Owners of medium-sized gardens want the lawn kept short without pushing a mower, and without burying a boundary wire. They need a wire-free robotic lawn mower: it finds its own way, keeps to the lawn, avoids what lies on it, mows, and returns to its dock to charge. It lives outdoors from spring to autumn, in sun, rain and temperatures of 0 to 40 °C, and is cleaned with a garden hose. Children and pets may come near it, so it must be easy to stop, and must stop cutting when someone picks it up. The owner sets the cutting height by hand and renews the cutting edges with a part that any garden shop sells.

The dock already exists. Its two sprung contacts are 112 mm apart, meet the mower's nose 155 to 160 mm above the lawn, and give 21 V DC at up to 3 A. Yearly volume is 60,000.

| Need | Target or limit |
|---|---|
| Lawn | 1,000 m² mown within 12 hours, charging included |
| Mowing time on a charge | 2.5 h |
| Slope | 30 percent |
| Cutting height | 20 to 60 mm, set without tools |
| Size | at most 680 x 430 x 280 mm |
| Mass with battery | at most 10 kg |
| Water | IPX5 |
| Emergency stop | at most 20 N, wherever it is pressed |
| Cutter at rest | within 2 s of a stop or a lift, at either end |
| Collision at full speed | noticed at 40 N or less, no damage |
| Safety standard | IEC 60335-2-107 |

---

**What the lawn and the slope ask**

A 200 mm cut at 0.45 m/s covers 0.2 x 0.45 x 3600 = 324 m² an hour. If a third goes on overlap and turns, 1,000 m² takes 4.6 h of mowing. That is two charges, with one stay at the dock between them.

I allow 36 W on average: 36 W x 2.5 h = 90 Wh. The dock's 21 V suits five lithium-ion cells in series, so the pack is 18 V. At 5 Ah it would hold just those 90 Wh, with no reserve for the way home, so it has 3 Ah cells in pairs: 6 Ah, or 18 x 6 = 108 Wh. It takes 6 / 3 = 2 h to charge, plus the slow end.

At 8.9 kg, a 30 percent slope pulls back with 25 N, and grass with about 8 N more. On wheels of 104 mm radius that is 33 x 0.104 / 2 = 1.7 N m each. I reckon with 1.8, and 0.2 more for speeding up.

**Where wheels and cutter go**

| Choice | Taken | Rejected, and why |
|---|---|---|
| Drive | two 208 mm wheels in front, two casters behind | casters in front: 70 mm wheels would meet every edge first |
| Cut | one 200 mm circle behind the axle | a 300 mm circle: to clear axle and swinging casters, the body grows by 60 to 80 mm and uses up the length allowance, for area that the lawn doesn't need |
| Cutter | three swinging blades | a rigid bar: it can't fold away from a stone |
| Finding the way | satellite receiver and stereo camera | satellites alone don't see a toy; a camera alone has no boundary on open grass |
| Deck guide | two parallel arms | an upright slide: a push at the blades would cock and jam it |
| Height setting | coarse-threaded cam, 288 degrees | a 1.5 mm screw: 27 turns for 40 mm |

The price of front drive is grip: uphill, weight moves to the casters.

**Turning the wheels**

Each wheel has a 30 W brushless motor and an 80:1 planetary gearbox, rated 2.5 N m and 5 N m peak, against the 2.0 needed. The output turns at 42 rpm, which gives the 0.45 m/s.

A 6901 bearing in the drive flange carries the shaft near the wheel. If one wheel takes the whole 87 N, doubled by a bump, the lever from wheel centre to bearing is 35 mm: 175 x 35 = 6.1 N m. On a 12 mm shaft that is 36 MPa.

**A deck that stays level**

The lift arms are 122 mm long and 22 mm apart. Pins of 5.97 mm run in 6.02 mm bushes and 6 mm reamed holes. At worst, play lets the two arms differ by 0.16 mm, and 0.16 / 22 is 0.4 degrees, or 0.7 mm at the blade tips.

The worst push comes when the shield's rim meets a root with both wheels at peak: 2 x 5 / 0.104 = 96 N. The rim is 133 mm below the upper pins, so the lower arm carries 96 x 133 / 22 = 580 N. The bracket's more heavily loaded screws see up to 96 x 114 / (2 x 18) = 300 N each, at the lowest cut. That is why the arms are 2 mm steel channels.

The motor cup rests on the cam by a finger, so the deck can ride up 10 mm over a bump. The thread climbs 50 mm a turn, and the deck's 11 N turn it back with 0.085 N m. Two sprung balls in the knob hold each of nine settings, 5 mm apart, with 0.3 N m.

The blade motor drives the disc directly: 60 W at 2,500 rpm is 0.23 N m. Each 2.5 g blade pulls outward with 14 N. Blades are the common 35 x 18 x 0.6 mm pattern, one screw each.

**Keeping water out with things moving through the wall**

Motors, boards and lift sit in one sealed box, the tub and its cover, closed by a 3 mm sponge cord squeezed to 2 mm. A clamped bellows lets the deck move; lip seals sit on the wheel and height shafts. Four sealed M8 sockets take the leads of keypad, camera, rain pins and charging contacts.

Bumper, stop button and casters carry magnets past Hall sensors inside the box. Switches outside would each need a sealed plunger or cable.

The motor bridges stand over an aluminium comb that reaches through the floor. Its pad costs 0.0025 / (3 x 0.09 x 0.005) = 1.9 K per watt.

**Stopping**

The red button stands on two springs of 0.58 N/mm, pressed 7 mm when fitted. It trips after 2.5 mm, at 2 x 0.58 x 9.5 = 11 N in the middle, and with less on a wing. Either sensor outside its window cuts the bridges' supply and shorts the motors' phases. A lost magnet or broken wire does the same.

At full speed the mower carries 0.5 x 8.9 x 0.45² = 0.9 J. The two bumper springs, 2.75 N/mm each, trip the sensors after 2 mm at 26 N and take 0.58 J over 12 mm. The braked wheels must take the rest.

When the tail is lifted, the casters drop 5 mm and their sensors see it. The nose has no such sensor and relies on the tilt sensor and on both wheels running light. A 30 percent slope is 17 degrees, which the tilt sensor must let pass. So the nose needs a sensor that sees the drive wheels unload; how, with their motors fixed in the tub, has to be worked out.

**Pieces at 60,000 a year**

This volume pays for moulds and progressive dies. Mouldings get walls of mostly 2 to 3 mm, draft, and slides for the openings and recesses in their sides.

| Pieces | Material | Process |
|---|---|---|
| Tub, cover, battery lid | PC-ABS | moulded |
| Shell, top panel, lid, button, pod and cap, knob, wheel covers | ASA, for sunlight | moulded; shell and pod cap painted |
| Bumper, skirt, wheels, caster wheels | PP, for knocks | moulded; TPE tread moulded over the drive wheels |
| Drive flanges, forks, motor cup, hub, disc, bumper frame, hinge pins | PA6-GF30 | moulded; bearing seats bored, pin holes reamed |
| Deck shield | PP-GF30 | moulded |
| Height cam | acetal | moulded |
| Lift arms, bracket | galvanised steel | stamped and bent |
| Arm pins; caster pins and stems | C10C steel; stainless 304 | headed; stems cut from wire |
| Charging fins | brass, nickel plated | stamped |
| Blades | stainless 420 | blanked, hardened, ground |
| Comb | aluminium A380 | die cast |
| Gaskets | foam | die cut |

Gear motors, blade motor, battery, camera, computer, antenna, keypad, bearings, seals and screws are bought.

**Leads, assembly and service**

Leads have slack, so the cover can be held 100 mm up and the top 130 mm up while they are plugged. The blade motor's lead has slack for the deck.

Drives, casters, comb, lift and boards go into the tub; then come cord seal and cover. The finished top follows, screwed from below. The knob goes on through the open lid. Bellows, shield, disc, bumper, skirt and wheels come next, and the battery last. Blades and battery can be changed from below with the cover in place. The battery's bay opens into the sealed box, so its four-screw lid has a gasket that must seal again.

**Check against the brief**

| Target | Verdict |
|---|---|
| 1,000 m² in 12 h | met by estimate: 4.6 h mowing and about 2.8 h charging |
| 2.5 h on a charge | met by estimate: a mean draw of 36 W uses 90 of the pack's 108 Wh and leaves 18 Wh for the way home; to be tested |
| 30 percent slope | torque met, 2.0 of 2.5 N m; grip on wet grass to be tested: even with all 84 N on the drive wheels it must reach 33 / 84 = 0.4, and the casters' share has to be worked out; if grip falls short, weight must move forward or the lugs grow |
| 20 to 60 mm | met, nine settings |
| Size | met: 609 x 382 x 250 mm, of 680 x 430 x 280 |
| Mass | met: 8.9 kg, of 10 |
| IPX5 | to be tested; there are many seals, so each chassis is leak-tested |
| Stop force | 11 N in the middle and less on a wing, met; on the front or rear edge the guides' friction adds perhaps half as much again, to be tested |
| Cutter at rest in 2 s | about 1 s by estimate, to be tested; lifting the nose is the weak case, missed until the drive wheels have their sensor |
| Collision | ahead, on the bumper: noticed at 26 N plus a little friction, met; above its 105 mm, and along the sides in a turn: missed, since shell and skirt are fixed and sense nothing until they get sprung mounts with sensors; backwards: the tail has no sensor, so noticing rests on the wheels slowing down, to be tested; from full speed, stopping at 40 N would take 0.9 / 40 = 0.022 m, which the tail can't give, and the wheels could push with 96 N, so the controller lets the mower only creep backwards, at 0.05 m/s, and gives each wheel at most 0.6 N m more than the slope asks; that is a push of 2 x 0.6 / 0.104 = 12 N, with 0.5 x 8.9 x 0.05² = 0.011 J to stop; whether this stays under 40 N, and whether 12 N is enough in grass that takes 8 N, is to be tested; damage to be tested, since on slippery grass the bumper may reach its end stop |
| Dock | met: contacts 112 mm apart, reaching through the 155 to 160 mm band |
| Finding its way | keeping to the lawn, avoiding what lies on it and reaching the dock are to be tested |
| Sun, 0 to 40 °C | not shown: how warm motors, bridges and sun make the sealed box has to be worked out; outer pieces of PP and PA6 need UV-stabilised grades |
| 60,000 a year | the processes suit it; mould cycles, cavities and assembly times have to be worked out |
| IEC 60335-2-107 | missed while hands and feet can reach the blades and a lifted nose may go unseen; the rest to be tested |

A trade-off and a hazard stay open. The blades end 91 mm inside the body's sides, so a strip along walls stays uncut. And the shield is open in front to let grass in, so the safety distance there rests on axle tunnel and bumper; the foot probe must confirm it. The bumper ends 55 mm above the lawn, and a child's hand fits under it. It also fits under the skirt, 48 mm up, and the shield's rim reaches only 5 mm below the blades. So bars must keep hands and feet from the blades on all sides. Their spacing and reach have to be worked out, and they may flatten some grass.

**Blades still within reach, and what else must change**

The model that follows lacks three things: the sensor for a lifted nose, the bars round the blades, and the sprung mounts of shell and skirt. All three hold up its release, and so does the test of driving backwards.

design.py (build123d, millimetres) builds the pieces and their assembly, and ends with product, the parts list, where each made piece names the folder of its shop programs. Its other words: bodies: what moves as one, the first standing still; joins: how the copies of a body hold; joints: a tree, each at 0 in the pose drawn; holds_by: the pair that keeps a setting, or hand, or load; lifted: off the floor for this move; stops: copies that meet at the end of a range; loops: pins that close a linkage; couples: gears, screws, belts and cables; followers: pushed along until they touch; rolls: how it runs on the floor; springs: their two ends; cables: drawn only; order: each copy with the way it comes from, and how far; show: about six seconds of the product at work; along: threaded on before the wire is fixed; slings: cloth or cord fast to two bodies; bends: pressed aside as the other moves; in_place: wound, tied or threaded where it sits; yearly: how many are made in a year; spec: the ratings, loads, sizes and flows of such a product; turn: leaves its place by turning; aside: pushed off its place meanwhile; drives: what moves each axis; unit: two parts of one bought reducer or screw. Part 1 of 4:

FILE: design.py
"""Wire-free robotic lawn mower. x runs from nose to tail with 0 at the drive axle; the left side is -y."""

import functools
import math

from build123d import *


# ---- Mouldings and their screws
WALL = 3.0
THIN = 2.5
DRAFT, FINE_DRAFT = 0.7, 0.55
SHUT_OFF = 3.5  # lean of the edges between which the halves of a mould shut on each other
ROUND, SMALL_ROUND, ROOT = 1.5, 1.0, 0.8  # inside corners of thick walls, of thin ones, and at the roots of bosses and small walls
GATE_FLAT = 0.6  # a gate's vestige is sunk this far
SEAM = 0.5
BOSS, PILOT, CLEAR = 8.0, 3.1, 4.4  # for 3.9 mm thread-forming screws
SMALL_BOSS, SMALL_PILOT, SMALL_CLEAR = 6.0, 2.3, 3.3  # for 2.9 mm ones
PILOT_DEPTH, SMALL_DEPTH = 11.5, 8.6
SIDES = (-1, 1)

# ---- Crown of the back, shared by panel, lid and stop button: height on the centre line, and its fall at CROWN_HALF
CROWN_START, CROWN_STEP, CROWN_HALF = -140, 40, 100
CROWN = [(169, 7.5), (192, 11), (209, 14), (223.5, 16.5), (234, 18.5), (241, 19.7), (246, 20.4), (249, 20.8), (250, 21), (249.3, 21.3), (247, 22), (243.3, 23), (237.3, 24.5), (229, 26)]

# ---- Shell: its lines from the nose round the right side to the tail, one row a station
SHELL_FOOT = 108
ARCH_R, ARCH_LIP = 110.5, (3, 0.7)
SHELL_LINES = [
    # opening (x, y, under the crown), hood crease, valley, ridge, shoulder, flare, foot (x, y), swell of hood, flank and side
    ((-126, 0, 4), (-183, 0, 140.5), (-185, 0, 139), (-186.5, 0, 137), (-191, 0, 125), (-191.4, 0, 116), (-191.8, 0), (2, 0, 0)),
    ((-124, 26, 4), (-180.5, 42, 140.5), (-182.5, 42.5, 139), (-184, 43, 137), (-188, 45, 125), (-188.4, 45, 116), (-188.8, 45), (2, 0, 0)),
    ((-119, 48, 4), (-174.5, 71, 141), (-176.5, 72.5, 139.5), (-177.5, 74, 137.5), (-180, 81, 125), (-180.4, 81.2, 116), (-180.8, 81.4), (2, 0, 0)),
    ((-113, 61, 4), (-166, 86, 143), (-167.5, 91, 140.5), (-167.5, 96, 139.5), (-166, 115, 124), (-166.4, 115.3, 115), (-166.8, 115.6), (2, 0, 0.5)),
    ((-105, 70, 3.5), (-154, 92, 150), (-154, 98, 147), (-156, 108, 146.5), (-152, 142, 114), (-152.2, 142.2, 111), (-152.4, 142.4), (2, 0, 1.5)),
    ((-97, 76, 3.5), (-141, 95, 157), (-140, 103, 153), (-143, 119, 157), (-137, 165, 112), (-137.1, 165.2, 110), (-137.2, 165.4), (1.5, -0.3, 3)),
    ((-88, 79, 3), (-126, 98, 164.5), (-125, 107, 159.5), (-129, 128, 167), (-121, 182, 116), (-119, 183, 112), (-117, 184), (1.2, -0.5, 4)),
    ((-78, 81, 3), (-108, 102, 172.5), (-107, 112, 167), (-112, 136, 178), (-110, 184.5, 144), (-102, 185.6, 124), (-97, 186.4), (1, -0.5, 3.5)),
    ((-64, 82, 2.5), (-86, 105, 182), (-85, 115, 176.5), (-89, 143, 191.5), (-89, 184, 178), (-78, 186, 130), (-74, 186.8), (0.8, -0.5, 2.5)),
    ((-44, 84, 2), (-58, 108, 193), (-57, 119, 187.5), (-61, 150, 205), (-61, 183, 201.5), (-52, 186.2, 132), (-50, 187), (0.6, 0, 1.5)),
    ((-20, 86, 1.5), (-26, 111, 203.5), (-26, 122, 198.5), (-30, 154, 215), (-30, 181.5, 214.5), (-26, 186.2, 132), (-25, 187), (0.5, 0.5, 1)),
    ((8, 88, 1), (8, 113, 211.5), (8, 125, 207), (4, 156, 219.5), (4, 180.5, 218), (2, 186.2, 132), (2, 187), (0.5, 0.8, 0.8)),
    ((40, 89, 0.5), (42, 115, 217.5), (42, 127, 212.5), (38, 157, 216), (38, 179.5, 212), (30, 186, 132), (30, 187), (0.5, 0.8, 1)),
    ((72, 90, 0.3), (76, 116, 221), (76, 127, 216), (72, 161, 203.5), (71, 178, 194.5), (58, 185.5, 128), (58, 186.5), (0.5, 1, 1)),
    ((104, 91, 0.3), (108, 116, 223), (108, 126, 218), (103, 167, 187), (100, 176, 164), (88, 184.5, 121), (88, 185.3), (0.5, 2.5, 0.5)),
    ((134, 91, 0.3), (138, 116, 224), (138, 125, 219), (134, 168, 184), (127, 176, 136), (123, 182, 118), (122, 182.5), (0.5, 3, 0)),
    ((172, 91, 0.3), (176, 115, 224.5), (176, 124, 219.5), (175, 164, 186), (172, 171.5, 136), (172, 177.5, 119), (172, 178), (0.5, 3, 0)),
    ((224, 89, 0.3), (228, 112, 224), (228, 121, 219), (229, 156, 189), (232, 166, 141), (233, 172.3, 122), (233, 173), (0.5, 2.8, 0)),
    ((280, 85, 0.3), (286, 107, 221), (287, 116, 216), (288, 146, 192), (294, 160, 144), (297, 167, 125), (297, 167.8), (0.5, 2.2, 0.3)),
    ((322, 81, 0.3), (328, 102, 216.5), (330, 110, 212), (333, 134, 197), (340, 150, 147), (344, 156.5, 129), (344.5, 157.5), (0.5, 1.4, 0.8)),
    ((348, 71, 0.3), (358, 87, 216), (361, 93, 212.5), (366, 107, 205), (372, 124, 151), (376, 129, 135), (377, 129.8), (0.4, 0.6, 1.2)),
    ((361, 53, 0.3), (373, 61, 220.5), (377, 64, 217.5), (381, 70, 213), (390, 83, 154), (394, 85, 141), (395, 85.5), (0.3, 0.2, 1.5)),
    ((368, 27, 0.3), (380, 30, 226), (383.5, 31, 223), (386.5, 33, 218.5), (397, 41, 155), (401, 42, 144), (402, 42.2), (0.3, 0.2, 1.5)),
    ((370, 0, 0.3), (382, 0, 227.5), (385.5, 0, 224.5), (388, 0, 220), (399, 0, 155), (403, 0, 145), (404, 0), (0.3, 0.2, 1.5)),
]
NOSE_SLOT = [(93, SHELL_FOOT), (87, 112)]  # half outline of the slot over the bumper, as y and z
NOSE_FIELD, NOSE_FIELD_DEEP = [(122, SHELL_FOOT - 2), (100, 123)], 1.0  # half outline of the sunken band round that slot
FIN_Y, FIN_THICK, BEZEL_THICK = 56, 2.5, 1.6
FIN_SLOT = ((-176, 143), (-135, 168))  # ends of the recess round a charging fin, as x and z
FIN_PROFILE = [(-171, 153, 2), (-162, 163, 3), (-143, 164, 1.5)]
FIN_FOOT_Z, FIN_FOOT, FIN_SCREW, FIN_TERMINAL = 138, 19, (-150, -12), (-163, -12)  # the screws' y counts from the fin
RAIN_AT, RAIN_Z, RAIN_PITCH = (215, 102), 224.5, 10
VENT = [(116, 172), (108, 201)]  # half outline of the tail vent, as y and z
SHELL_POSTS = [(-84, 124, 164), (84, 126, 201), (338, 91, 203)]  # where the shell stands on the cover
POST_D, POST_BORE, POST_SHIFT = 14, 9.6, 1.0  # the left middle post locates the shell, and the others let it shrink this far each way
PANEL_EARS = [(-50, 95, 178), (130, 102, 209), (296, 95, 205)]  # where the panel is screwed under the shell

# ---- Panel, lid, stop button and camera pod; plans are corners (x, y, radius) of the right half
PANEL_RIM = [(-140, 163), (-100, 173), (-70, 178), (-35, 178), (30, 205), (100, 209), (160, 209), (260, 205), (380, 205)]
WELL_FLOOR = 218
WELL_PLAN = [(24, 62, 30), (246, 55.5, 16), (258, 14, 60)]
LID_PLAN = [(61, 59.8, 1), (242, 54.8, 14), (252, 14, 60)]
LID_BEVEL = (5, 1.5, 72)  # the panel's bevel behind the lid: width, depth, and reach to each side
LID_NOTCH = [(50, 43, 0), (82, 21, 5)]
HINGE_X, HINGE_Z, HINGE_Y = 268, 234, 36
LID_ARM, LID_ARM_R, LID_OPEN = 4.0, (20.6, 34), 95  # open, the lid leans past upright and stays
HINGE_PIN, HINGE_SCREW, HINGE_PAD, HINGE_PAD_Y = 5.0, 5.7, 3.2, 28
BUTTON_PLAN, BUTTON_ROUND = [(25, 60.8, 29), (60, 59.9, 0)], 1.5
BUTTON_X, BUTTON_POST_Y, BUTTON_TRAVEL, BUTTON_SEAT = 44, 48, 6, 231  # a sprung post under each wing
BUTTON_MAGNET_Y, BUTTON_MAGNET_Z, GUIDE_TOP, GUIDE_ROCK = 30, 197, 227, 1.3  # two stems with magnets, in guides that let one wing go down alone
POD_FLOOR, POD_TOP, CAP_FOOT, CAP_TOP = 186, 228, 204, 238.5
POD_PLANS = {POD_FLOOR: [(-100, 20, 100), (-91, 53, 18), (-48, 57.5, 5)], 221: [(-113.5, 21, 100), (-103.3, 58.5, 19), (-47.6, 59, 5)], POD_TOP: [(-114.6, 21, 100), (-104.4, 59, 19), (-47.4, 59.3, 5)]}
CAP_PLANS = {CAP_FOOT: [(-118.5, 22, 100), (-107.5, 63, 22), (-44, 63, 3), (-41, 54, 3), (-6, 52, 14)],
             231: [(-118, 22, 100), (-107, 62.3, 22), (-44.6, 62.3, 3), (-41.6, 53, 3), (-12, 50, 14)],
             CAP_TOP: [(-107, 20, 100), (-98, 55, 18), (-52, 55, 3), (-49, 46.5, 3), (-23, 45.5, 12)]}
CAP_SEAT, CAP_REST_Y = CAP_FOOT - SMALL_ROUND, 25  # the cap's foot rests on two ribs, with room for its gate between them
CHEEK = [(-84, POD_TOP - 1), (-62, CAP_FOOT)]
BADGE_PLAN, BADGE_THICK = [(-68, 42.5, 11), (-26, 42.5, 11)], 1.5
LENS_X, LENS_Y, LENS_Z, LENS_D = -101, 22.5, 209, 13
POD_WINDOW = [(36, 198.5), (45, 222)]  # half outline of the sunken face round the lenses, as y and z
CAMERA_X, CAMERA_FOOT = -88, 200
CAMERA_SCREW, POD_SCREW, CAP_SCREW = (-76, 24), (-60, 20), (-62, 42)
POD_LEAD_X, POD_DRAIN_X = -62, -85
KEYPAD_PLAN, KEYPAD_LEAD = [(72, 42, 6), (140, 42, 6)], (83, -18)

# ---- Bumper and skirt
BUMPER_PLAN = [(-204, 45, 300), (-182, 126, 150), (-138, 187, 9), (-122, 186, 0)]
BUMPER_LEVELS = [(55, 6), (63, 0), (97, 0), (105, 8)]  # height, and how far the face is set back there
CHIN = ((-203, 87), (-169, 56))
CHIN_HALF = (80, 120)
BUMPER_TRAVEL, BUMPER_SWAY = 12, 1.5
BUMPER_SCREWS = [(-152, 56), (-139, 148)]
BUMPER_SPRING_Y, BUMPER_SPRING_Z, BUMPER_SPRING_X = 38, 95, -150
FRAME_Z = 83
FRAME_PLAN = [(-178, 48, 30), (-147, 157, 6), (-131, 157, 6), (-120, 132, 8), (-78, 130, 8), (-64, 112, 6), (-76, 81, 8), (-132, 81, 8), (-144, 62, 8), (-144, 28, 5), (-132, 18, 8)]
BUMPER_POSTS, BUMPER_POST_D = [(-143, 0), (-102, -98), (-102, 98)], 10
BUMPER_MAGNET, BUMPER_MAGNET_LEAD = (-78, 98), 2.5  # at rest the magnet stands this far behind its sensor
SKIRT_FOOT, SKIRT_KNEE, SKIRT_TOP = 48, 99, 107
SKIRT_PLAN = [(108, 184, 3), (121, 191, 8), (351, 188, 80), (405, 70, 190)]
SKIRT_TOP_PLAN = [(111, 180, 3), (122, 183, 8), (359, 163, 62), (402, 62, 190)]

# ---- Chassis
SPLIT_Z, FLOOR_Z, SUMP_Z, SUMP_X = 154, 114, 100, 258
TUB_PLAN = [(-122, 112, 30), (108, 112, 20), (142, 143, 20), (308, 143, 18), (318, 62, 12), (372, 62, 20)]
FLANGE, FLANGE_THICK = 5, 4
CORD, CORD_GROOVE, CORD_LINE = 3.0, (4.2, 2.0), 1.0
COVER_SCREWS = [(-131, 50), (-50, 121), (50, 121), (165, 151), (238, 151), (321, 113), (381, 30)]
SKIRT_SCREWS = [COVER_SCREWS[k] for k in (3, 4, 6)]
BROW_PLAN, BROW_Z = [(-90, 68, 14), (0, 68, 14)], 170
DOME_PLAN, DOME_Z = [(-18, 78, 14), (286, 78, 14), (298, 42, 10), (354, 42, 14)], 190
HOOD_PLAN, HOOD_Z = [(92, 55, 14), (229, 55, 14)], 211
TUNNEL_HALF, TUNNEL_Z = 33, 72
BAY_PLAN, BAY_Z = [(-118, 72, 6), (-30, 72, 6)], 64
BAY_LID_FIELD, BAY_LID_RIM = [(-105, 58, 10), (-43, 58, 10)], 2.2
BAY_SCREWS = [(-112, 66), (-36, 66)]
GASKET, GASKET_GAP, GASKET_HOLE = 3.0, 1.9, 6.8
RING_CORD, RING_GROOVE = 1.5, (2.0, 1.15)
BATTERY, BATTERY_X, BATTERY_LEAD_X, FOAM = (66, 114, 46), -67, -108, (4, 2.8)
COMB_X, COMB_HALF, COMB_SCREW_Y, THERMAL_PAD, PAD_GAP = 50, 68, 60, (5, 90, 3), 2.5  # the pad is squeezed by 0.5, more than the 0.3 that its gap may vary
BOARD_PLAN, BOARD_Z, BOARD_THICK = [(-62, 72, 4), (76, 72, 4)], 131, 1.6
BOARD_SCREWS = [(-54, 46), (68, 46)]
HALL_PLAN, HALL_REACH, HALL_PEG, HALL_SOCKET, HALL_GAP = [(-17, 7, 2), (32, 7, 2)], 28, 6.5, -9, 2.5
# The Hall sensors are linear. At rest the N42 magnets, south pole toward them, give 81 mT at the bumper (60 after 2 mm), 72 at the casters (13 dropped) and 24 at the stop button.
# The mower runs only while both of the button's sensors read 12 to 40 mT. That is passed after 2.5 mm; a press on the tip of a wing sinks the nearer magnet 4.4 mm, to 63 mT.
MAGNET, STEM_MAGNET = (10, 5), (6, 3)
BOARD_WINDOW = [(-6, 14, 4), (6, 14, 4)]
COMPUTER, COMPUTER_X, COMPUTER_Z, COMPUTER_SCREW_Y = (64, 76, 22), 328, 114, 44
ANTENNA_X, ANTENNA_D, ANTENNA_SCREW_Y = 318, 50, 30
GROMMET_HOLE, LEAD, SENSOR_LEAD, RAIN_LEAD, CHARGE_LEAD = 8.0, 3.4, 1.2, 1.5, 2.4
BREATHER_AT = (260, 56, DOME_Z)
# Each lead of the top ends in an angled plug, on a sealed M8 socket in the cover: x, y, the way that the lead leaves, and poles
PORTS = {"camera": (14, -62, -1, 5), "charge": (14, 62, -1, 4), "keypad": (76, -62, 1, 8), "rain": (76, 62, 1, 3)}
PORT_D, PORT_RING, PORT_NOSE, PORT_TAIL = 8, 9, 10, 11
PLUG_Z, PLUG_ARM, PLUG_HOLE = 15, 20, 16  # a plug passes a hole of this size

# ---- Drive wheels
AXLE_Z = 104
WHEEL_Y, WHEEL_WIDE = 145, 42
TREAD_R, RIM_R = 95, 90
LUGS, SPOKES, SPOKE_START = 24, 5, 15
FLANGE_Y, FLANGE_HALF, FLANGE_THICKNESS, FLANGE_SCREW = 122, 31, 3.5, 24
DRIVE_D, GEARBOX_LONG, MOTOR_LONG, GEAR_RATIO = 42, 46, 42, 80
GEARBOX_SCREW_R = 18.2
SHAFT_D, SHAFT_HEX, SHAFT_END = 12, 10, 32.3
SHAFT_PLAY = 0.03  # 12 f7: the 6901 bearing slides on, and retaining compound fills the gap
AXLE_SEAT = (23.98, 6, 18)  # 24 N7 for a 6901 bearing and a shaft seal, from and to
SPIGOT_D = 21  # H7, for the gearbox's g6 spigot
HUB_END, CAP_R, CAP_PARTING, COVER_RIM = 28, 14, 41.5, 34
WASHER_Z, WHEEL_WASHER = 32.5, (6.6, 22, 2)  # ISO 7094

# ---- Casters
CASTER_X, CASTER_Y, CASTER_TRAIL, CASTER_R, CASTER_WIDE = 284, 127, 22, 35, 26
CASTER_WEB = THIN - CASTER_WIDE / 2
FORK_GAP, FORK_CROWN, FORK_TOP = 16, 73, 95
STEM_D, STEM_TOP, SOCKET_D, SOCKET_TOP, CASTER_DROP = 10, 129, 18, 119, 5
STEM_BUSH, BUSH_FLANGE = (10.08, 12, 15, 9), 1  # bore, outside, flange and length of a plastic plain bearing
STEM_PLAY = 0.2  # off the stem, so that it drops by its own weight in bushes that sit in moulded seats
SHROUD_D, SHROUD_FOOT = 21.4, 89  # keeps thrown grit off the stem through its whole drop
PIN_D, PIN_PLAY, PIN_HEAD, PIN_GROOVE = 6, 0.06, (10, 2), (5, 0.75)  # groove for a DIN 6799 clip

# ---- Cutting deck, drawn at the middle of its 20 to 60 mm; its own heights count from the blades
DECK_X, CUT_HEIGHT, CUT_RANGE, FLOAT = 136, 40, 20, 10
DISC_R, BLADE_R, BLADE, BLADE_HOLE = 85, 74, (35, 18, 0.6), (9.5, 6.2)
DISC_TOP, HUB_R, HUB_SCREW_R = 14, 18.5, 13.5
SHIELD_Z, SHIELD_R, SHIELD_FRONT, SHIELD_RIM = 26, 109, -78, -5  # at the sides and the rear the rim reaches below the blades
SHIELD_PAD_R, SHIELD_PAD = 27.2, 1.25  # the bellows' flange is squeezed round this pad, between shield and cup
CUP_R, CUP_TOP, CUP_EAR = 33, 135, 39.5
COLLAR_R, COLLAR_FOOT, COLLAR_BEAD, BAND = 42, 105, (0.25, 3), (5, 0.6)  # the bellows is clamped behind the collar's bead
SPINDLE_D, SPINDLE_FLAT, SPINDLE_END = 8, 3, 16
BLADE_MOTOR, MOTOR_SCREW_R = (56, 58), 22
MOTOR_RING = 51  # bore of the O-ring that encloses the motor's screws
ARM_LONG, ARM_Z, ARM_HALF, ARM_WIDE, SHEET = 122, (146, 168), 40, 14, 2.0
ARM_TAIL, ARM_BUSH, ARM_PIN_PLAY = 19, (6.02, 8, 12, 3), 0.03  # bushes and reamed holes keep the disc within half a degree of level
BRACKET_Z, BRACKET_HALF, BRACKET_SCREW = 129, 39.5, (9, 20)
CAM_X, CAM_Z, CAM_R, CAM_TURN, CAM_STEPS = 198, 124, 16, 288, 8
CAM_POST, CAM_SHAFT, CAM_SHOULDER, CAM_D, CAM_TOP = (11, 148), 12, (15, 206.3), (10, 3.8, 215), 229
THREAD_R, THREAD_THICK, THREAD_TURN = 24, 3.5, CAM_TURN + 32
FINGER_Z, FINGER_R = 160, 2.0
DETENT_R, BALL_D, DETENT_HOLE = 18, 6, 4
KNOB_R, KNOB_HUB, KNOB_SKIRT, KNOB_TOP = 32, 15, 219, 239
KNOB_STOP_R, KNOB_STOP_WIDE = 26.5, 4


# ---- Shapes that the pieces are built from

def paired(spots):
    """Each spot and its twin on the other side."""
    return [(x, side * y, *rest) for x, y, *rest in spots for side in SIDES]


def lean(height, draft=DRAFT):
    return abs(height) * math.tan(math.radians(draft))


def polar(radius, degrees):
    return radius * math.cos(math.radians(degrees)), radius * math.sin(math.radians(degrees))


def whole(half):
    """All corners of a plan, clockwise, from those of its right half."""
    return [*half, *((x, -y, r) for x, y, r in reversed(half))]


def outline(corners, z=0.0, grow=0.0):
    """A closed line through clockwise corners (x, y, radius), moved outward by grow."""
    spots, bends = [Vector(x, y, z) for x, y, _ in corners], []
    for k, (spot, corner) in enumerate(zip(spots, corners)):
        come, go = (spot - spots[k - 1]).normalized(), (spots[(k + 1) % len(spots)] - spot).normalized()
        left, right = Vector(-come.Y, come.X), Vector(-go.Y, go.X)
        spot += (left + right) * (grow / (1 + left.dot(right)))
        turn = math.atan2(go.cross(come).Z, come.dot(go))
        radius = max(corner[2] + grow * math.copysign(1, turn), 0.3) if corner[2] else 0
        reach = radius * math.tan(abs(turn) / 2)
        bends.append((spot - come * reach, spot + (go - come).normalized() * radius * (1 / math.cos(turn / 2) - 1), spot + go * reach))
    edges = []
    for bend, following in zip(bends, bends[1:] + bends[:1]):
        if bend[0] != bend[2]:
            edges.append(Edge.make_three_point_arc(*bend))
        edges.append(Edge.make_line(bend[2], following[0]))
    return Wire(edges)


def tiers(*levels):
    """A solid with straight flanks through levels (half plan, z, grow)."""
    return Solid.make_loft([outline(whole(half), z, grow) for half, z, grow in levels], ruled=True)


def drafted(half, wide, narrow, grow=0.0, draft=DRAFT):
    """A plan that is true at the height wide and leans in toward narrow."""
    return tiers((half, wide, grow), (half, narrow, grow - lean(wide - narrow, draft)))


def slab(half, z0, z1, grow=0.0):
    return Solid.extrude(Face(outline(whole(half), z0, grow)), (0, 0, z1 - z0))


def top_face(body):
    """The largest face that looks up."""
    return max((face for face in body.faces() if face.normal_at().Z > 0.5), key=lambda face: face.area)


def round_top(body, radius):
    return body.fillet(radius, top_face(body).edges())


def round_foot(body, radius):
    return body.fillet(radius, body.faces().sort_by(Axis.Z)[0].edges())


def edges_at(body, *heights):
    """The edges that lie level at these heights."""
    return ShapeList(edge for edge in body.edges() if any(all(abs((edge @ at).Z - z) < 0.01 for at in (0, 0.5, 1)) for z in heights))


def inner_edges(body, *heights):
    """Where walls and bosses stand on the level faces at these heights."""
    level = [face for face in body.faces().filter_by(Plane.XY) if any(abs(face.center().Z - z) < 0.01 for z in heights)]
    return ShapeList(edge for face in level for wire in face.inner_wires() for edge in wire.edges())


def inside_corners(body, where):
    """The sharp inside edges whose middle passes the test where."""
    meeting = {}
    for face in body.faces():
        for edge in face.edges().filter_by(lambda edge: where(edge @ 0.5)):
            meeting.setdefault(edge, []).append(face.normal_at(edge @ 0.5))
    return ShapeList(edge for edge, ways in meeting.items() if ways[0].dot(ways[-1]) < 0.95 and body.is_inside(edge @ 0.5 + (ways[0] - ways[-1]).normalized() * 0.1))


def across(profile, y0, y1):
    """A side view (x, z), drawn out from y0 to y1."""
    return Solid.extrude(Face(Wire.make_polygon([(x, y0, z) for x, z in profile])), (0, y1 - y0, 0))


def brick(x0, x1, y0, y1, z0, z1):
    return Solid.make_box(abs(x1 - x0), abs(y1 - y0), abs(z1 - z0), Plane((min(x0, x1), min(y0, y1), min(z0, z1))))


def rod(start, end, d, end_d=None):
    way = Vector(end) - Vector(start)
    plane = Plane(start, z_dir=way)
    return Solid.make_cone(d / 2, end_d / 2, way.length, plane) if end_d else Solid.make_cylinder(d / 2, way.length, plane)


def post(x, y, z0, z1, d):
    return rod((x, y, z0), (x, y, z1), d)


def stud(x, y, root, tip, d):
    """A drafted boss or core, d across at its tip."""
    return rod((x, y, root), (x, y, tip), d + 2 * lean(tip - root), d)


def pilot(x, y, mouth, end, d=PILOT):
    """A cored hole, d across at its mouth."""
    return rod((x, y, mouth), (x, y, end), d, d - 2 * lean(end - mouth, FINE_DRAFT))


def rib(a, b, root, tip, thick=1.6):
    """A drafted rib from a to b in plan, thick at its tip."""
    along = (Vector(b) - Vector(a)).normalized() * (thick / 2)
    side = Vector(-along.Y, along.X)
    corners = [(p.X, p.Y, 0) for p in (Vector(a) - along + side, Vector(b) + along + side, Vector(b) + along - side, Vector(a) - along - side)]
    return Solid.make_loft([outline(corners, root, lean(tip - root)), outline(corners, tip)], ruled=True)


def turned(profile):
    """A half section (r, z), swung about z."""
    return Solid.revolve(Face(Wire.make_polygon([(r, 0, z) for r, z in profile])), 360, Axis.Z)


def flatted(d, z0, z1, flats):
    """A round with flats at these x."""
    return post(0, 0, z0, z1, d).cut(*(brick(x, math.copysign(d, x), -d, d, z0 - 1, z1 + 1) for x in flats))


def hexagon(flats, z0, z1):
    return Solid.extrude(Face(Wire.make_polygon([(*polar(flats / math.sqrt(3), 60 * k), z0) for k in range(6)])), (0, 0, z1 - z0))


def ring_groove(bore, z):
    """The groove for an O-ring, in a face that looks up."""
    middle, (wide, deep) = (bore + RING_CORD) / 2, RING_GROOVE
    return turned([(middle - wide / 2, z), (middle - wide / 2, z - deep), (middle + wide / 2, z - deep), (middle + wide / 2, z)])


def ring_of(count, shape, start=0.0):
    return [shape.rotate(Axis.Z, start + k * 360 / count) for k in range(count)]


def crown_z(x, y):
    """Height of the back's crown, by the cubic through the four nearest rows."""
    at = (x - CROWN_START) / CROWN_STEP
    first = min(max(int(at) - 1, 0), len(CROWN) - 4)
    near = range(first, first + 4)
    return sum((CROWN[k][0] - CROWN[k][1] * (y / CROWN_HALF) ** 2) * math.prod((at - j) / (k - j) for j in near if j != k) for k in near)


@functools.cache
def crown(drop=0.0):
    """All that lies more than drop under the crown."""
    sections = []
    for k, (top, fall) in enumerate(CROWN):
        x, edge = CROWN_START + k * CROWN_STEP, top - fall - drop
        left, right = Vector(x, -CROWN_HALF, edge), Vector(x, CROWN_HALF, edge)
        sections.append(Wire([Edge.make_bezier(left, (x, 0, top + fall - drop), right), *Wire.make_polygon([right, (x, CROWN_HALF, 120), (x, -CROWN_HALF, 120), left], close=False).edges()]))
    return Solid.make_loft(sections)


def along_rail(rail, k):
    if k in (0, len(rail) - 1):
        return Vector(0, 1 if k == 0 else -1, 0)
    return ((rail[k + 1] - rail[k]).normalized() + (rail[k] - rail[k - 1]).normalized()).normalized()


@functools.cache
def shell_rails(depth=0.0):
    """The shell's lines as rows of points, depth under its face, with a swelling line in each curved band."""
    if depth:
        rails = shell_rails()
        inner = [[] for _ in rails]
        for j, rail in enumerate(rails):
            for k, spot in enumerate(rail):
                normals = [(rails[i + 1][k] - rails[i][k]).cross(along_rail(rail, k)).normalized() * -1 for i in (j - 1, j) if 0 <= i < len(rails) - 1]
                if j == 0:
                    way = Vector(0, 0, 1 / normals[0].Z)
                elif j == len(rails) - 1:
                    way = Vector(normals[0].X, normals[0].Y).normalized()
                else:
                    way = (normals[0] + normals[1]) / (1 + normals[0].dot(normals[1]))
                inner[j].append(spot - way * depth)
        return inner
    opening = [Vector(x, y, crown_z(x, y) - sunk) for (x, y, sunk), *_ in SHELL_LINES]
    hood, valley, ridge, shoulder, flare = ([Vector(row[j]) for row in SHELL_LINES] for j in range(1, 6))
    foot = [Vector(*row[6], SHELL_FOOT) for row in SHELL_LINES]

    def swelling(upper, lower, band):
        middle = [(a + b) / 2 for a, b in zip(upper, lower)]
        return [spot + along_rail(middle, k).cross(lower[k] - upper[k]).normalized() * SHELL_LINES[k][7][band] for k, spot in enumerate(middle)]

    return [opening, swelling(opening, hood, 0), hood, valley, swelling(valley, ridge, 1), ridge, swelling(ridge, shoulder, 2), shoulder, flare, foot]


def rail_line(rail):
    """The smooth line through one row of points, square to the centre plane at both ends."""
    steps = [0.0]
    for k in range(1, len(rail)):
        steps.append(steps[-1] + sum((line[k] - line[k - 1]).length for line in shell_rails()) / len(shell_rails()))
    ends = [Vector(0, (rail[b].Y - rail[a].Y) / (steps[b] - steps[a]), 0) for a, b in ((0, 1), (-2, -1))]
    return Edge.make_spline(rail, ends, parameters=steps, scale=False)


def band(*rails):
    """The faces, right and left, that run through these lines."""
    return [Shell.make_loft([Wire([rail_line([Vector(p.X, side * p.Y, p.Z) for p in rail])]) for rail in rails]).face() for side in SIDES]


def bands(rails):
    """Hood, flank and side swell; the crease and the two lowest bands are straight."""
    straight = lambda k: (rails[k], [(a + b) / 2 for a, b in zip(rails[k], rails[k + 1])], rails[k + 1])
    return [face for lines in (rails[0:3], straight(2), rails[3:6], rails[5:8], straight(7), straight(8)) for face in band(*lines)]


def flat_face(rail):
    return Face(Wire([rail_line([Vector(p.X, side * p.Y, p.Z) for p in rail]) for side in SIDES]))


def closed(faces):
    return Solid(Shell(faces)).fix()


def inward(rail, by, z=None):
    """A line moved toward the middle in plan, and laid flat at z if that is given."""
    flat = [Vector(p.X, p.Y) for p in rail]
    return [Vector(p.X + along_rail(flat, k).Y * by, p.Y - along_rail(flat, k).X * by, p.Z if z is None else z) for k, p in enumerate(rail)]


@functools.cache
def shell_room(depth):
    """All that lies more than depth under the shell's face, shut across its opening."""
    rails = list(shell_rails(depth))
    rails[0] = inward(rails[0], 1)
    rails[-1] = [p - Vector(0, 0, 1) for p in rails[-1]]
    lid = [Vector(60 + p.X / 2, p.Y / 2, 170) for p in rails[0]]
    return closed([*bands(rails), *band(lid, rails[0]), flat_face(lid), flat_face(rails[-1])])


def panel_prism(inset):
    """The shell's opening, drawn upright and set in by inset; it widens downward, for draft."""
    opening = shell_rails()[0]
    top, foot = ([p + (q - p) * lean(z - p.Z, 1) * math.copysign(1, z - p.Z) for p, q in zip(inward(opening, inset), inward(opening, inset + 1))] for z in (256, 150))
    top, foot = inward(top, 0, 256), inward(foot, 0, 150)
    return closed([*band(top, foot), flat_face(top), flat_face(foot)])


# ---- The body's skin

def arches():
    return [rod((0, side * 165, AXLE_Z), (0, side * 200, AXLE_Z), 2 * ARCH_R) for side in SIDES]


def arch_lips():
    """A narrow bead along the edge of each wheel arch."""
    wide, high = ARCH_LIP
    rings = [rod((0, side * 168, AXLE_Z), (0, side * 200, AXLE_Z), 2 * (ARCH_R + wide)) & brick(-150, 150, -200, 200, SHELL_FOOT, 250) for side in SIDES]
    return [(ring & shell_room(-high)).cut(shell_room(WALL / 2)) for ring in rings]


def nose_field(grow=0.0):
    (y0, z0), (y1, z1) = NOSE_FIELD
    corners = [(-y1, z1, 4), (y1, z1, 4), (y0, z0, 0), (-y0, z0, 0)]
    return Solid.make_loft([Plane.YZ * outline(corners, x, grow + lean(x + 150, 1)) for x in (-150, -260)], ruled=True)


def vent_window(grow=0.0):
    corners = [(-VENT[1][0], VENT[1][1], 9), (*VENT[1], 9), (*VENT[0], 4), (-VENT[0][0], VENT[0][1], 4)]
    return Solid.make_loft([Plane.YZ * outline(corners, x, grow + lean(x - 370, 1)) for x in (340, 410)], ruled=True)


def fin_screws(spot=FIN_SCREW):
    return [(spot[0], side * FIN_Y + spot[1], FIN_FOOT_Z) for side in SIDES]


def over_fin_floor(lift=0.0):
    (x0, z0), (x1, z1) = FIN_SLOT
    floor = [(x0 - 2, z0 - 2.6), ((x0 + x1) / 2, (z0 + z1) / 2 - 0.9), (x1 + 2, z1 - 2)]
    return across([*((x, z + lift) for x, z in floor), (x1 + 2, 185), (x0 - 2, 185)], -9, 9)


def fin_recess(grow=0.0, lift=0.0):
    return slab([(x, 5, 4) for x, _ in FIN_SLOT], 130, 180, grow) & over_fin_floor(lift)


def fin_slit(play):
    return slab([(FIN_PROFILE[k][0], FIN_THICK / 2, 0) for k in (0, -1)], 135, 175, play)


def nose_slot():
    (y0, z0), (y1, z1) = NOSE_SLOT
    return tiers(([(-200, y0, 0), (-165, y0, 0)], z0, 0), ([(-200, y1, 0), (-165, y1, 0)], z1, 0))


def rain_pins():
    return [(RAIN_AT[0] + side * RAIN_PITCH / 2, RAIN_AT[1]) for side in SIDES]


def make_shell():
    outer, inner = shell_rails(), shell_rails(WALL)
    bosses = [stud(x, y, z + 30, z, BOSS).cut(pilot(x, y, z, z + 30)) for x, y, z in (*paired([*SHELL_POSTS, *((x, y, z + WALL) for x, y, z in PANEL_EARS)]), *fin_screws())]
    rain_pocket = [(-11, 6, 5.9), (11, 6, 5.9)]
    with BuildPart() as shell:
        add(closed([*bands(outer), *bands(inner), *band(outer[0], inner[0]), *band(outer[-1], inner[-1])]))
        add(arch_lips())
        add(arches(), mode=Mode.SUBTRACT)
        add([vent_window(), nose_field().cut(shell_room(NOSE_FIELD_DEEP))], mode=Mode.SUBTRACT)
        rain_pad = (Pos(*RAIN_AT) * drafted(rain_pocket, 240, RAIN_Z - THIN, THIN)).fuse(*(stud(x, y, RAIN_Z - 1, RAIN_Z - 8, SMALL_BOSS) for x, y in rain_pins()))
        add([shell_room(WALL / 2) & boss for boss in (*bosses, rain_pad)])
        divider = rib((0, -8), (0, 8), RAIN_Z - 1, RAIN_Z + 1.5)
        add(Pos(*RAIN_AT) * drafted(rain_pocket, 240, RAIN_Z, 0.6, 2).cut(divider), mode=Mode.SUBTRACT)
        add([post(x, y, RAIN_Z - 9, RAIN_Z + 1, SMALL_PILOT) for x, y in rain_pins()], mode=Mode.SUBTRACT)
        add([nose_slot(), *(Pos(0, side * FIN_Y) * fin_recess().fuse(fin_slit(0.3)) for side in SIDES)], mode=Mode.SUBTRACT)
    return shell.part


def make_fin_bezel():
    """The dark inlay round a charging fin, drawn at y = 0."""
    with BuildPart() as bezel:
        add(fin_recess(-0.2))
        add([over_fin_floor(BEZEL_THICK), fin_slit(0.2)], mode=Mode.SUBTRACT)
        split(bisect_by=Plane.YZ.offset(FIN_SLOT[1][0] - GATE_FLAT), keep=Keep.BOTTOM)
    return bezel.part


def make_tail_vent():
    """The dark field behind the window in the shell's tail."""
    face, back = shell_rails(WALL + 0.15), shell_rails(WALL + 2.15)
    with BuildPart() as vent:
        add(closed([*band(*face[5:8]), *band(*back[5:8]), *band(face[5], back[5]), *band(face[7], back[7])]))
        add(vent_window(3), mode=Mode.INTERSECT)
    return vent.part


def above_rim(lift=0.0):
    return across([*((x, z + lift) for x, z in PANEL_RIM), (PANEL_RIM[-1][0], 270), (PANEL_RIM[0][0], 270)], -120, 120)


def panel_hollows(wall):
    """Control well and pod seats, each larger by wall."""
    pod = POD_PLANS[POD_FLOOR], POD_PLANS[221]
    cheek, (x, y, r), tail = CAP_PLANS[CAP_FOOT][2:]
    cap = [(-66, 63, 3), cheek, (x, y, r + wall), tail]
    hollows = [tiers((WELL_PLAN, WELL_FLOOR - wall, wall - 0.2), (WELL_PLAN, 256, wall + 0.4)),
               tiers((pod[0], POD_FLOOR - wall, wall + 0.3), (pod[1], 221, wall + 0.3)),
               tiers((cap, CAP_SEAT - wall, wall + 0.3), (cap, 240, wall + 0.9))]
    return [round_foot(hollow, SMALL_ROUND + wall) for hollow in hollows]


def panel_room():
    """The hollow under the panel, rounded where rim, well and seats meet the crown."""
    *front, pod_seat = panel_hollows(THIN)
    room = crown(WALL) & panel_prism(SEAM + THIN)
    for hollow in front:
        room = room.cut(hollow)
    room = round_top(room.solid(), ROUND).cut(pod_seat).solid()
    step = edges_at(room, CAP_SEAT - THIN).sort_by_distance((POD_PLANS[POD_FLOOR][-1][0], 0, CAP_SEAT))[0]
    return room.fillet(ROUND, [step])


def panel_ears(top=WALL):
    ears = []
    for x, y, z in PANEL_EARS:
        opening = min(shell_rails()[0], key=lambda p: abs(p.X - x))
        ears += [Pos(x, side * (y + opening.Y + 3) / 2) * drafted([(-7, (y - opening.Y) / 2 + 4, 1.5), (7, (y - opening.Y) / 2 + 4, 1.5)], z, z + top) for side in SIDES]
    return ears


def hinge_screws():
    return [(HINGE_X + along, side * HINGE_PAD_Y) for side in SIDES for along in (-HINGE_SCREW, HINGE_SCREW)]


def lid_arm_slots():
    plan = [(234, LID_ARM / 2 + 0.7, 0), (260, LID_ARM / 2 + 0.7, 0)]
    return [Pos(0, side * HINGE_Y) * drafted(plan, 246, 210, draft=-SHUT_OFF) for side in SIDES]


def knob_stop():
    """The arc under the knob's skirt, whose ends its rib meets."""
    arc = turned([(KNOB_STOP_R, WELL_FLOOR - 1), (KNOB_STOP_R + 2.8, WELL_FLOOR - 1), (KNOB_STOP_R + 2.7, WELL_FLOOR + 3), (KNOB_STOP_R + 0.1, WELL_FLOOR + 3)])
    for side in SIDES:
        arc &= brick(-side * (KNOB_STOP_WIDE / 2 + 0.04), -side * 50, -50, 50, 200, 250).rotate(Axis.Z, side * CAM_TURN / 2)
    return Pos(CAM_X, 0) * arc


def button_guides(wall=0.0):
    """The ways of the stop button's stems, or with wall the sleeves round them: close along x, and oblong along y. They reach above and below the well's floor, so that a press on an edge doesn't cock the button."""
    r = (MAGNET[0] + 3.8) / 2 + wall
    plan = [(-r, r + GUIDE_ROCK, r - 0.4), (r, r + GUIDE_ROCK, r - 0.4)]
    floor, flare = WELL_FLOOR - 1, lean(GUIDE_TOP - BUTTON_MAGNET_Z)
    lengths = [drafted(plan, floor, BUTTON_MAGNET_Z, lean(floor - BUTTON_MAGNET_Z)), drafted(plan, GUIDE_TOP, floor, flare, -DRAFT)] if wall else [drafted(plan, GUIDE_TOP, BUTTON_MAGNET_Z, flare)]
    return [Pos(x, y) * length for x, y in paired([(BUTTON_X, BUTTON_MAGNET_Y)]) for length in lengths]


def lid_bevel():
    """What the bevel takes off the well's rear edge; it runs out along the lid's sides."""
    wide, deep, reach = LID_BEVEL
    edge = outline(whole(WELL_PLAN))
    middle, sections = edge.param_at_point((WELL_PLAN[-1][0], 0, 0)), []
    for k in range(-12, 13):
        at = middle + k / 12 * reach / edge.length
        spot, out, share = edge @ at, Vector(0, 0, 1).cross(edge % at), min(1, (12.3 - abs(k)) / 3)
        corners = [(spot + out * by, lift) for by, lift in ((-1, -deep * (share + 1 / wide)), (wide * share + 2, 2 * deep / wide), (-1, 3))]
        sections.append(Wire.make_polygon([(p.X, p.Y, crown_z(p.X, p.Y) + lift) for p, lift in corners]))
    return Solid.make_loft(sections)


def make_panel():
    with BuildPart() as panel:
        add(crown() & panel_prism(SEAM))
        add(panel_room(), mode=Mode.SUBTRACT)
        add(above_rim(), mode=Mode.INTERSECT)
        add(panel_ears())
        add([crown(WALL / 2) & stud(x, y, 255, HINGE_Z, SMALL_BOSS).cut(post(x, y, 220, 255, SMALL_PILOT)) for x, y in hinge_screws()])
        add(panel_hollows(0), mode=Mode.SUBTRACT)
        add(lid_bevel(), mode=Mode.SUBTRACT)
        # the lid rests on two ledges, and its arms swing in two slots
        add([crown(THIN + 0.04) & rib((72, side * 54), (72, side * 61), WELL_FLOOR - 1, 245, 2) for side in SIDES])
        add([crown(WALL + 0.2) & slot for slot in lid_arm_slots()], mode=Mode.SUBTRACT)
        tail = CAP_PLANS[CAP_FOOT][-1][0]
        add([knob_stop(), *button_guides(2), *(rib((x - 5, y), (x, y), CAP_SEAT - 1, CAP_FOOT, 2) for x, y in paired([(tail, CAP_REST_Y)]))])
        fillet(inner_edges(panel.part, WELL_FLOOR - THIN), SMALL_ROUND)
        fillet(inner_edges(panel.part, WELL_FLOOR).filter_by(lambda edge: edge.center().X < KEYPAD_PLAN[0][0]), ROOT)
        holes = [post(x, y, z - 1, z + WALL + 1, CLEAR) for x, y, z in paired(PANEL_EARS)]
        holes += [post(x, y, 180, POD_FLOOR + 1, CLEAR) for x, y in paired([POD_SCREW])] + [post(x, 0, 180, POD_FLOOR + 1, d) for x, d in ((POD_LEAD_X, PLUG_HOLE + 3), (POD_DRAIN_X, 5))]
        holes += [*button_guides(), *(post(x, y, 212, WELL_FLOOR + 1, d) for x, y, d in (*paired([(BUTTON_X, BUTTON_POST_Y, 8)]), (*KEYPAD_LEAD, PLUG_HOLE), (CAM_X, 0, CAM_SHAFT + 2)))]
        holes += [Pos(CAM_X, 0) * hole for hole in ring_of(360 * CAM_STEPS // CAM_TURN, post(DETENT_R, 0, 212, WELL_FLOOR + 1, DETENT_HOLE))]
        add(holes, mode=Mode.SUBTRACT)
        # a tick for each 5 mm of cutting height
        tick = brick(KNOB_R + 2, KNOB_R + 8, -0.6, 0.6, WELL_FLOOR - 0.5, WELL_FLOOR + 1)
        add([Pos(CAM_X, 0) * tick.rotate(Axis.Z, (k / CAM_STEPS - 0.5) * CAM_TURN) for k in range(CAM_STEPS + 1)], mode=Mode.SUBTRACT)
    return panel.part


def lid_arm_wedge():
    """An arm's thickness, which tapers downward for draft."""
    return drafted([(HINGE_X - 40, LID_ARM / 2, 0), (HINGE_X + 10, LID_ARM / 2, 0)], 255, 198, 0.25)


def lid_arm_blank():
    """A gooseneck that drops from the lid's rear edge and curls up to its eye, before its sides are tapered. Open, its shank meets the panel."""
    (inner, outer), heel = LID_ARM_R, LID_OPEN + 158
    spot = lambda r, angle: Vector(HINGE_X + polar(r, angle)[0], -LID_ARM, HINGE_Z + polar(r, angle)[1])
    top = crown_z(HINGE_X - inner, HINGE_Y) - THIN / 2
    edges = [Edge.make_three_point_arc(spot(inner, 180), spot(inner, 210), spot(inner, heel)), Edge.make_three_point_arc(spot(outer, heel + 24), spot(outer, 220), spot(outer, 180))]
    eye = [spot(5, heel + turn) for turn in (-78, -173, 97)]
    edges += [Edge.make_three_point_arc(*eye), Edge.make_line(spot(inner, heel), eye[0]), Edge.make_line(eye[2], spot(outer, heel + 24))]
    edges += Wire.make_polygon([spot(outer, 180), (HINGE_X - outer + 0.2, -LID_ARM, top), (HINGE_X - inner - lean(top - HINGE_Z, SHUT_OFF), -LID_ARM, top), spot(inner, 180)], close=False).edges()
    return Solid.extrude(Face(Wire(edges)), (0, 2 * LID_ARM, 0))


def make_lid():
    with BuildPart() as lid:
        add(crown() & slab(LID_PLAN, 200, 260))
        add(crown(THIN), mode=Mode.SUBTRACT)
        add(slab(LID_NOTCH, 200, 260), mode=Mode.SUBTRACT)
        root = HINGE_X - LID_ARM_R[1] + 2
        brace = across([(120, 240.4), (root + 1, 232.5), (root + 1, 250), (120, 250)], -60, 60) & crown(THIN / 2)
        add([Pos(0, side * HINGE_Y) * (lid_arm_blank() & lid_arm_wedge()) for side in SIDES])
        add([brace & rib((122, side * HINGE_Y), (root, side * HINGE_Y), 250, 230, 1.4) for side in SIDES])
        add(rod((HINGE_X, -60, HINGE_Z), (HINGE_X, 60, HINGE_Z), HINGE_PIN + 0.3), mode=Mode.SUBTRACT)
    return lid.part


def make_hinge_pin():
    """Screwed under the panel."""
    reach, half = HINGE_Y - HINGE_PAD_Y, HINGE_SCREW + 3
    with BuildPart() as pin:
        add(Pos(0, 1) * tiers(*(([(-half, reach - 3.5, 3), (half, reach - 3.5, 3)], z, -lean(z, 1)) for z in (-HINGE_PAD, 0))))
        add(rod((0, -3, 0), (0, reach + 4, 0), HINGE_PIN - 0.02))
        add([post(x, 0, -5, 5, SMALL_CLEAR) for x in (-HINGE_SCREW, HINGE_SCREW)], mode=Mode.SUBTRACT)
    return pin.part


def button_body(wall=0.0):
    """Two wings on the crown and a raised pad between them, with rounded edges."""
    foot = WELL_FLOOR + BUTTON_TRAVEL - 2 * bool(wall)
    plan = tiers((BUTTON_PLAN, foot, -wall), (BUTTON_PLAN, 250, -wall - 0.5))
    pad = tiers(([(25.4, 34, 4), (58, 36, 4), (67, 29, 3)], foot, -wall), ([(25.6, 33.8, 4), (57.9, 35.8, 4), (66.8, 28.8, 3)], 236 - wall / 2, -wall), ([(42, 22, 4), (60, 22.5, 4), (66, 20, 3)], 250 - wall / 2, -wall))
    slope = across([(20, 200), (80, 200), (80, 251.5 - wall), (20, 239.5 - wall)], -50, 50)
    wings, pad = (plan & crown(wall - 1.5)).solid(), (pad & slope).solid()
    wings, pad = (round_top(body, ROOT if wall else BUTTON_ROUND) for body in (wings, pad))
    return wings.fuse(pad)


def make_stop_button():
    with BuildPart() as button:
        add(button_body())
        add(button_body(2), mode=Mode.SUBTRACT)
        stems = [stud(x, y, 248, BUTTON_MAGNET_Z, MAGNET[0] + 3.2).cut(pilot(x, y, BUTTON_MAGNET_Z, 250, MAGNET[0] - 0.8), pilot(x, y, BUTTON_MAGNET_Z, BUTTON_MAGNET_Z + MAGNET[1], MAGNET[0] + 0.25))
                 for x, y in paired([(BUTTON_X, BUTTON_MAGNET_Y)])]
        for x, y in paired([(BUTTON_X, BUTTON_POST_Y)]):
            seat = rib((x - 5.5, y), (x + 5.5, y), 246, BUTTON_SEAT, 1.4)
            stems.append(stud(x, y, 246, WELL_FLOOR - THIN, 7).fuse(seat).cut(pilot(x, y, WELL_FLOOR - THIN, 250)))
        under_skin = button_body(1).fuse(brick(30, 56, -58, 58, 180, WELL_FLOOR + BUTTON_TRAVEL))
        add([stem & under_skin for stem in stems])
        fillet(inside_corners(button.part, lambda p: p.Z > BUTTON_SEAT and abs(math.hypot(p.X - BUTTON_X, abs(p.Y) - BUTTON_MAGNET_Y) - MAGNET[0] / 2 - 2) < 1), SMALL_ROUND)
    return button.part


def pod_body(wall=0.0):
    (z0, low), (z1, middle), (z2, top) = POD_PLANS.items()
    levels = [(low, z0 + wall, -wall), (middle, z1 + wall / 2, -wall), (top, z2 + wall / 2, -wall)]
    return tiers(*levels)


def pod_window():
    (y0, z0), (y1, z1) = POD_WINDOW
    corners = [(-y1, z1, 3), (y1, z1, 3), (y0, z0, 3), (-y0, z0, 3)]
    window = Solid.make_loft([Plane.YZ * outline(corners, x, grow) for x, grow in ((LENS_X, 0), (-125, 0.8))], ruled=True)
    return window.fillet(SMALL_ROUND, window.faces().sort_by(Axis.X)[-1].edges())


def pod_niche(wall):
    """The wall behind the sunken face, carried down to the floor."""
    half, top = POD_WINDOW[1]
    return drafted([(-130, half, 0), (LENS_X, half, 0.5)], POD_FLOOR, top + wall + 0.4, wall + lean(top - POD_FLOOR))


def lens_holes():
    return [rod((LENS_X + 4, side * LENS_Y, LENS_Z), (LENS_X, side * LENS_Y, LENS_Z), LENS_D + 0.2, LENS_D + 0.4) for side in SIDES]

def make_pod():
    with BuildPart() as pod:
        add(round_foot(pod_body(), SMALL_ROUND + THIN))
        add([round_foot(pod_body(THIN), SMALL_ROUND).cut(pod_niche(THIN)), pod_window()], mode=Mode.SUBTRACT)
        add([stud(x, y, POD_FLOOR + 1, CAMERA_FOOT, SMALL_BOSS) for x, y in paired([CAMERA_SCREW])])
        add([stud(x, y, POD_FLOOR + 1, POD_FLOOR + 13, BOSS) for x, y in paired([POD_SCREW])])
        add([stud(x, y, POD_FLOOR + 1, POD_TOP - 2, 11) for x, y in paired([CAP_SCREW])])
        holes = [pilot(x, y, CAMERA_FOOT, POD_FLOOR + THIN, SMALL_PILOT) for x, y in paired([CAMERA_SCREW])]
        holes += [pilot(x, y, POD_FLOOR, POD_FLOOR + PILOT_DEPTH) for x, y in paired([POD_SCREW])]
        holes += [stud(x, y, POD_FLOOR, POD_TOP - 4, 7) for x, y in paired([CAP_SCREW])] + [post(x, y, POD_TOP - 5, POD_TOP, SMALL_CLEAR) for x, y in paired([CAP_SCREW])]
        add([*holes, *(post(x, 0, POD_FLOOR - 1, POD_FLOOR + 4, d) for x, d in ((POD_LEAD_X, PLUG_HOLE), (POD_DRAIN_X, 4))), *lens_holes()], mode=Mode.SUBTRACT)
    return pod.part


def cap_body(wall=0.0):
    (z0, low), (z1, middle), (z2, top) = CAP_PLANS.items()
    return tiers((low, z0 - wall, -wall), (middle, z1 - wall / 3, -wall), (top, z2 - wall, -wall * 0.4))


def under_brow(lift=0.0):
    (x0, z0), (x1, z1) = CHEEK
    return across([(-130, z0 + lift), (x0, z0 + lift), (x1, z1 + lift), (10, z1 + lift), (10, 150), (-130, 150)], -90, 90)


def make_pod_cap():
    with BuildPart() as cap:
        add(cap_body())
        room = cap_body(THIN)
        add(room.fillet(ROOT, edges_at(room, list(CAP_PLANS)[1] - THIN / 3, CAP_TOP - THIN)), mode=Mode.SUBTRACT)
        add(under_brow(), mode=Mode.SUBTRACT)
        add([stud(x, y, CAP_TOP - 1.5, POD_TOP - 2, SMALL_BOSS).cut(pilot(x, y, POD_TOP - 2, 240, SMALL_PILOT)) for x, y in paired([CAP_SCREW])])
        add(slab(BADGE_PLAN, CAP_TOP - 1, CAP_TOP + 1, 0.8), mode=Mode.SUBTRACT)
    return cap.part


def make_badge():
    with BuildPart() as badge:
        with BuildSketch():
            add(Face(outline(whole(BADGE_PLAN))))
        extrude(amount=BADGE_THICK, dir=(0, 0, 1))
    return badge.part


def bumper_sole(x):
    return BUMPER_LEVELS[0][0] - (x + 160) * lean(1)


def bumper_body(wall=0.0):
    """The bumper's bar, or with wall the room behind its face. Top and bottom open out toward the tail, for draft."""
    plan = [*BUMPER_PLAN[:-1], (BUMPER_PLAN[-1][0] + 10 * bool(wall), BUMPER_PLAN[-1][1] + 1.5 + 0.3 * bool(wall), 0)]
    (z0, in0), (z1, _), (z2, _), (z3, in3) = BUMPER_LEVELS
    set_back = lambda by: [*((x + by, y - by * y / 700, r) for x, y, r in plan[:-1]), (plan[-1][0], plan[-1][1] - by / 4, 0)]
    brow = [(plan[0][0] + in3 * 1.25, *plan[0][1:]), *set_back(in3 / 4)[1:]]
    bar = tiers((set_back(in0 * 1.25), z0 - 2 + wall / 2, -wall), (plan, z1 + wall / 3, -wall), (plan, z2 - wall / 3, -wall), (brow, z3 + 2 - wall / 2, -wall))
    wedge = across([(-210, bumper_sole(-210) + wall), (-100, bumper_sole(-100) + wall), (-100, z3 + 0.7 - wall), (-210, z3 - 0.6 - wall)], -200, 200)
    (x0, top), (x1, low) = CHIN
    scoop = [tuple((x + dx, y, r) for x, y, r in ((-240, half + wall + 2, 0), (x0 + 19 + wall, half + wall, 0), (x0 + wall, 30, 0))) for dx, half in ((x1 - x0 + 3, CHIN_HALF[1] + 4), (2, CHIN_HALF[0]), (-30, CHIN_HALF[0] + 0.6))]
    return (bar & wedge).cut(tiers((scoop[0], low - 3 + wall, 0), (scoop[1], top + wall, 0), (scoop[2], top + 0.6 + wall, 0)))


def bumper_back():
    """All behind the trailing edges of the bumper's top and bottom flanges."""
    bottom = [(-144, 45, 200), (-131, 140, 20), (-128, 165, 0), (-100, 178, 0)]
    top = [(-182, 45, 200), (-161, 120, 100), (-128, 165, 0), (-100, 178, 0)]
    return [slab(bottom, 40, 80), slab(top, 80, 120)]


def bumper_fields():
    """A shallow field in each cheek, which deepens toward the end post."""
    start, end = (Vector(corner[:2]) for corner in BUMPER_PLAN[1:3])
    along = (end - start).normalized()
    out = Vector(-along.Y, along.X)
    corners = [start + along * 24, end - along * 13 - out * 1.1, end - along * 6 + out * 4, start + along * 24 + out * 4]
    return [Solid.extrude(Face(Wire.make_polygon([(p.X, side * p.Y, BUMPER_LEVELS[1][0] + 1) for p in corners])), (0, 0, 35)) for side in SIDES]


def bumper_notch():
    """Lets a driver and a washer pass to the middle mount."""
    return post(*BUMPER_POSTS[0], 50, 60, 28)


def make_bumper():
    with BuildPart() as bumper:
        add(bumper_body())
        add(bumper_body(THIN), mode=Mode.SUBTRACT)
        add([*bumper_back(), *bumper_fields()], mode=Mode.SUBTRACT)
        for side in SIDES:
            spot = lambda x: (x, side * BUMPER_SPRING_Y, BUMPER_SPRING_Z)
            add(rod(spot(-201), spot(BUMPER_SPRING_X), 11.6, 10.4).fuse(rod(spot(BUMPER_SPRING_X), spot(BUMPER_SPRING_X + 10), 8, 7.7)).cut(rod(spot(-202), spot(-130), 4.2, 5.6)) & bumper_body(THIN / 2))
        for y in (-60, -20, 20, 60):
            x = CHIN[1][0] + max(abs(y) - 30, 0) / 5
            add(across([(x - 5.5, 62.5), (x - 5.5, 57), (x + 1.5, 56.5), (x + 1.5, 57), (x - 4.5, 62.5)], y - 1, y + 1))
        add([bumper_notch(), *(post(x, y, 50, 60, CLEAR) for x, y in paired(BUMPER_SCREWS))], mode=Mode.SUBTRACT)
    return bumper.part


def skirt_body(wall=0.0):
    return tiers((SKIRT_PLAN, SKIRT_FOOT - wall, -wall), (SKIRT_PLAN, SKIRT_KNEE - wall / 2, -wall - 2), (SKIRT_TOP_PLAN, SKIRT_TOP - wall, -wall * 0.6))


def skirt_mouth():
    return drafted([(95, 172, 0), (150, 172, 0), (350, 154, 58), (393, 58, 180)], SKIRT_TOP + 5, SKIRT_FOOT - 5, draft=-SHUT_OFF)


def make_skirt():
    with BuildPart() as skirt:
        add(skirt_body())
        add(skirt_body(THIN), mode=Mode.SUBTRACT)
        add(skirt_mouth(), mode=Mode.SUBTRACT)
        # tabs that reach under the tub's bosses
        tabs = [Pos(x, y) * Rot(0, 0, 0 if abs(y) < 100 else math.copysign(90, y)) * slab([(-7, 8, 3), (40, 8, 0)], SKIRT_TOP - THIN, SKIRT_TOP) for x, y in paired(SKIRT_SCREWS)]
        add([tab & slab(SKIRT_TOP_PLAN, 100, 110, -1) for tab in tabs])
        add([post(x, y, 100, 110, CLEAR) for x, y in paired(SKIRT_SCREWS)], mode=Mode.SUBTRACT)
    return skirt.part


# ---- Drive wheels: z points outward from the wheel's inner face

def make_wheel():
    middle = WHEEL_WIDE / 2
    with BuildPart() as wheel:
        with BuildSketch(Plane.XZ):
            Polygon((4, 1), (9.2, 1), (9.5, middle - 1.5), (RIM_R - 3.2, middle - 1.5), (RIM_R - 2.8, 0), (RIM_R, 0), (RIM_R + 0.3, middle - 1.2), (RIM_R + 2, middle - 1), (RIM_R + 2, middle + 1), (RIM_R + 0.3, middle + 1.2),
                    (RIM_R, WHEEL_WIDE), (RIM_R - 3, WHEEL_WIDE), (RIM_R - 3.3, middle + 1.5), (9.5, middle + 1.5), (9.4, HUB_END), (4, HUB_END), align=None)
        revolve(axis=Axis.Z)
        add(ring_of(2 * SPOKES, rib((9, 0), (RIM_R - 2.6, 0), middle, 5, 1.6)))
        add(hexagon(SHAFT_HEX + 0.15, 0, HUB_END + 1), mode=Mode.SUBTRACT)
    return wheel.part


def make_tread():
    middle = WHEEL_WIDE / 2
    section = lambda z, tip, root, top: Wire.make_polygon([(TREAD_R - 1.5, -root, z), (tip, -top, z), (tip, top, z), (TREAD_R - 1.5, root, z)])
    lug = lambda way: Solid.make_loft([section(middle, AXLE_Z, 4.2, 1.6), section(middle + way * 19.8, AXLE_Z - 1.8, 3.6, 1.3)], ruled=True)
    with BuildPart() as tread:
        with BuildSketch(Plane.XZ):
            Polygon((RIM_R + 0.01, 0.6), (TREAD_R - 1, 0.6), (TREAD_R - 0.4, 1.2), (TREAD_R, middle), (TREAD_R - 0.4, WHEEL_WIDE - 1.2), (TREAD_R - 1, WHEEL_WIDE - 0.6), (RIM_R + 0.01, WHEEL_WIDE - 0.6),
                    (RIM_R + 0.3, middle + 1.2), (RIM_R + 2, middle + 1), (RIM_R + 2, middle - 1), (RIM_R + 0.3, middle - 1.2), align=None)
        revolve(axis=Axis.Z)
        add([*ring_of(LUGS, lug(1)), *ring_of(LUGS, lug(-1), 180 / LUGS)])
    return tread.part
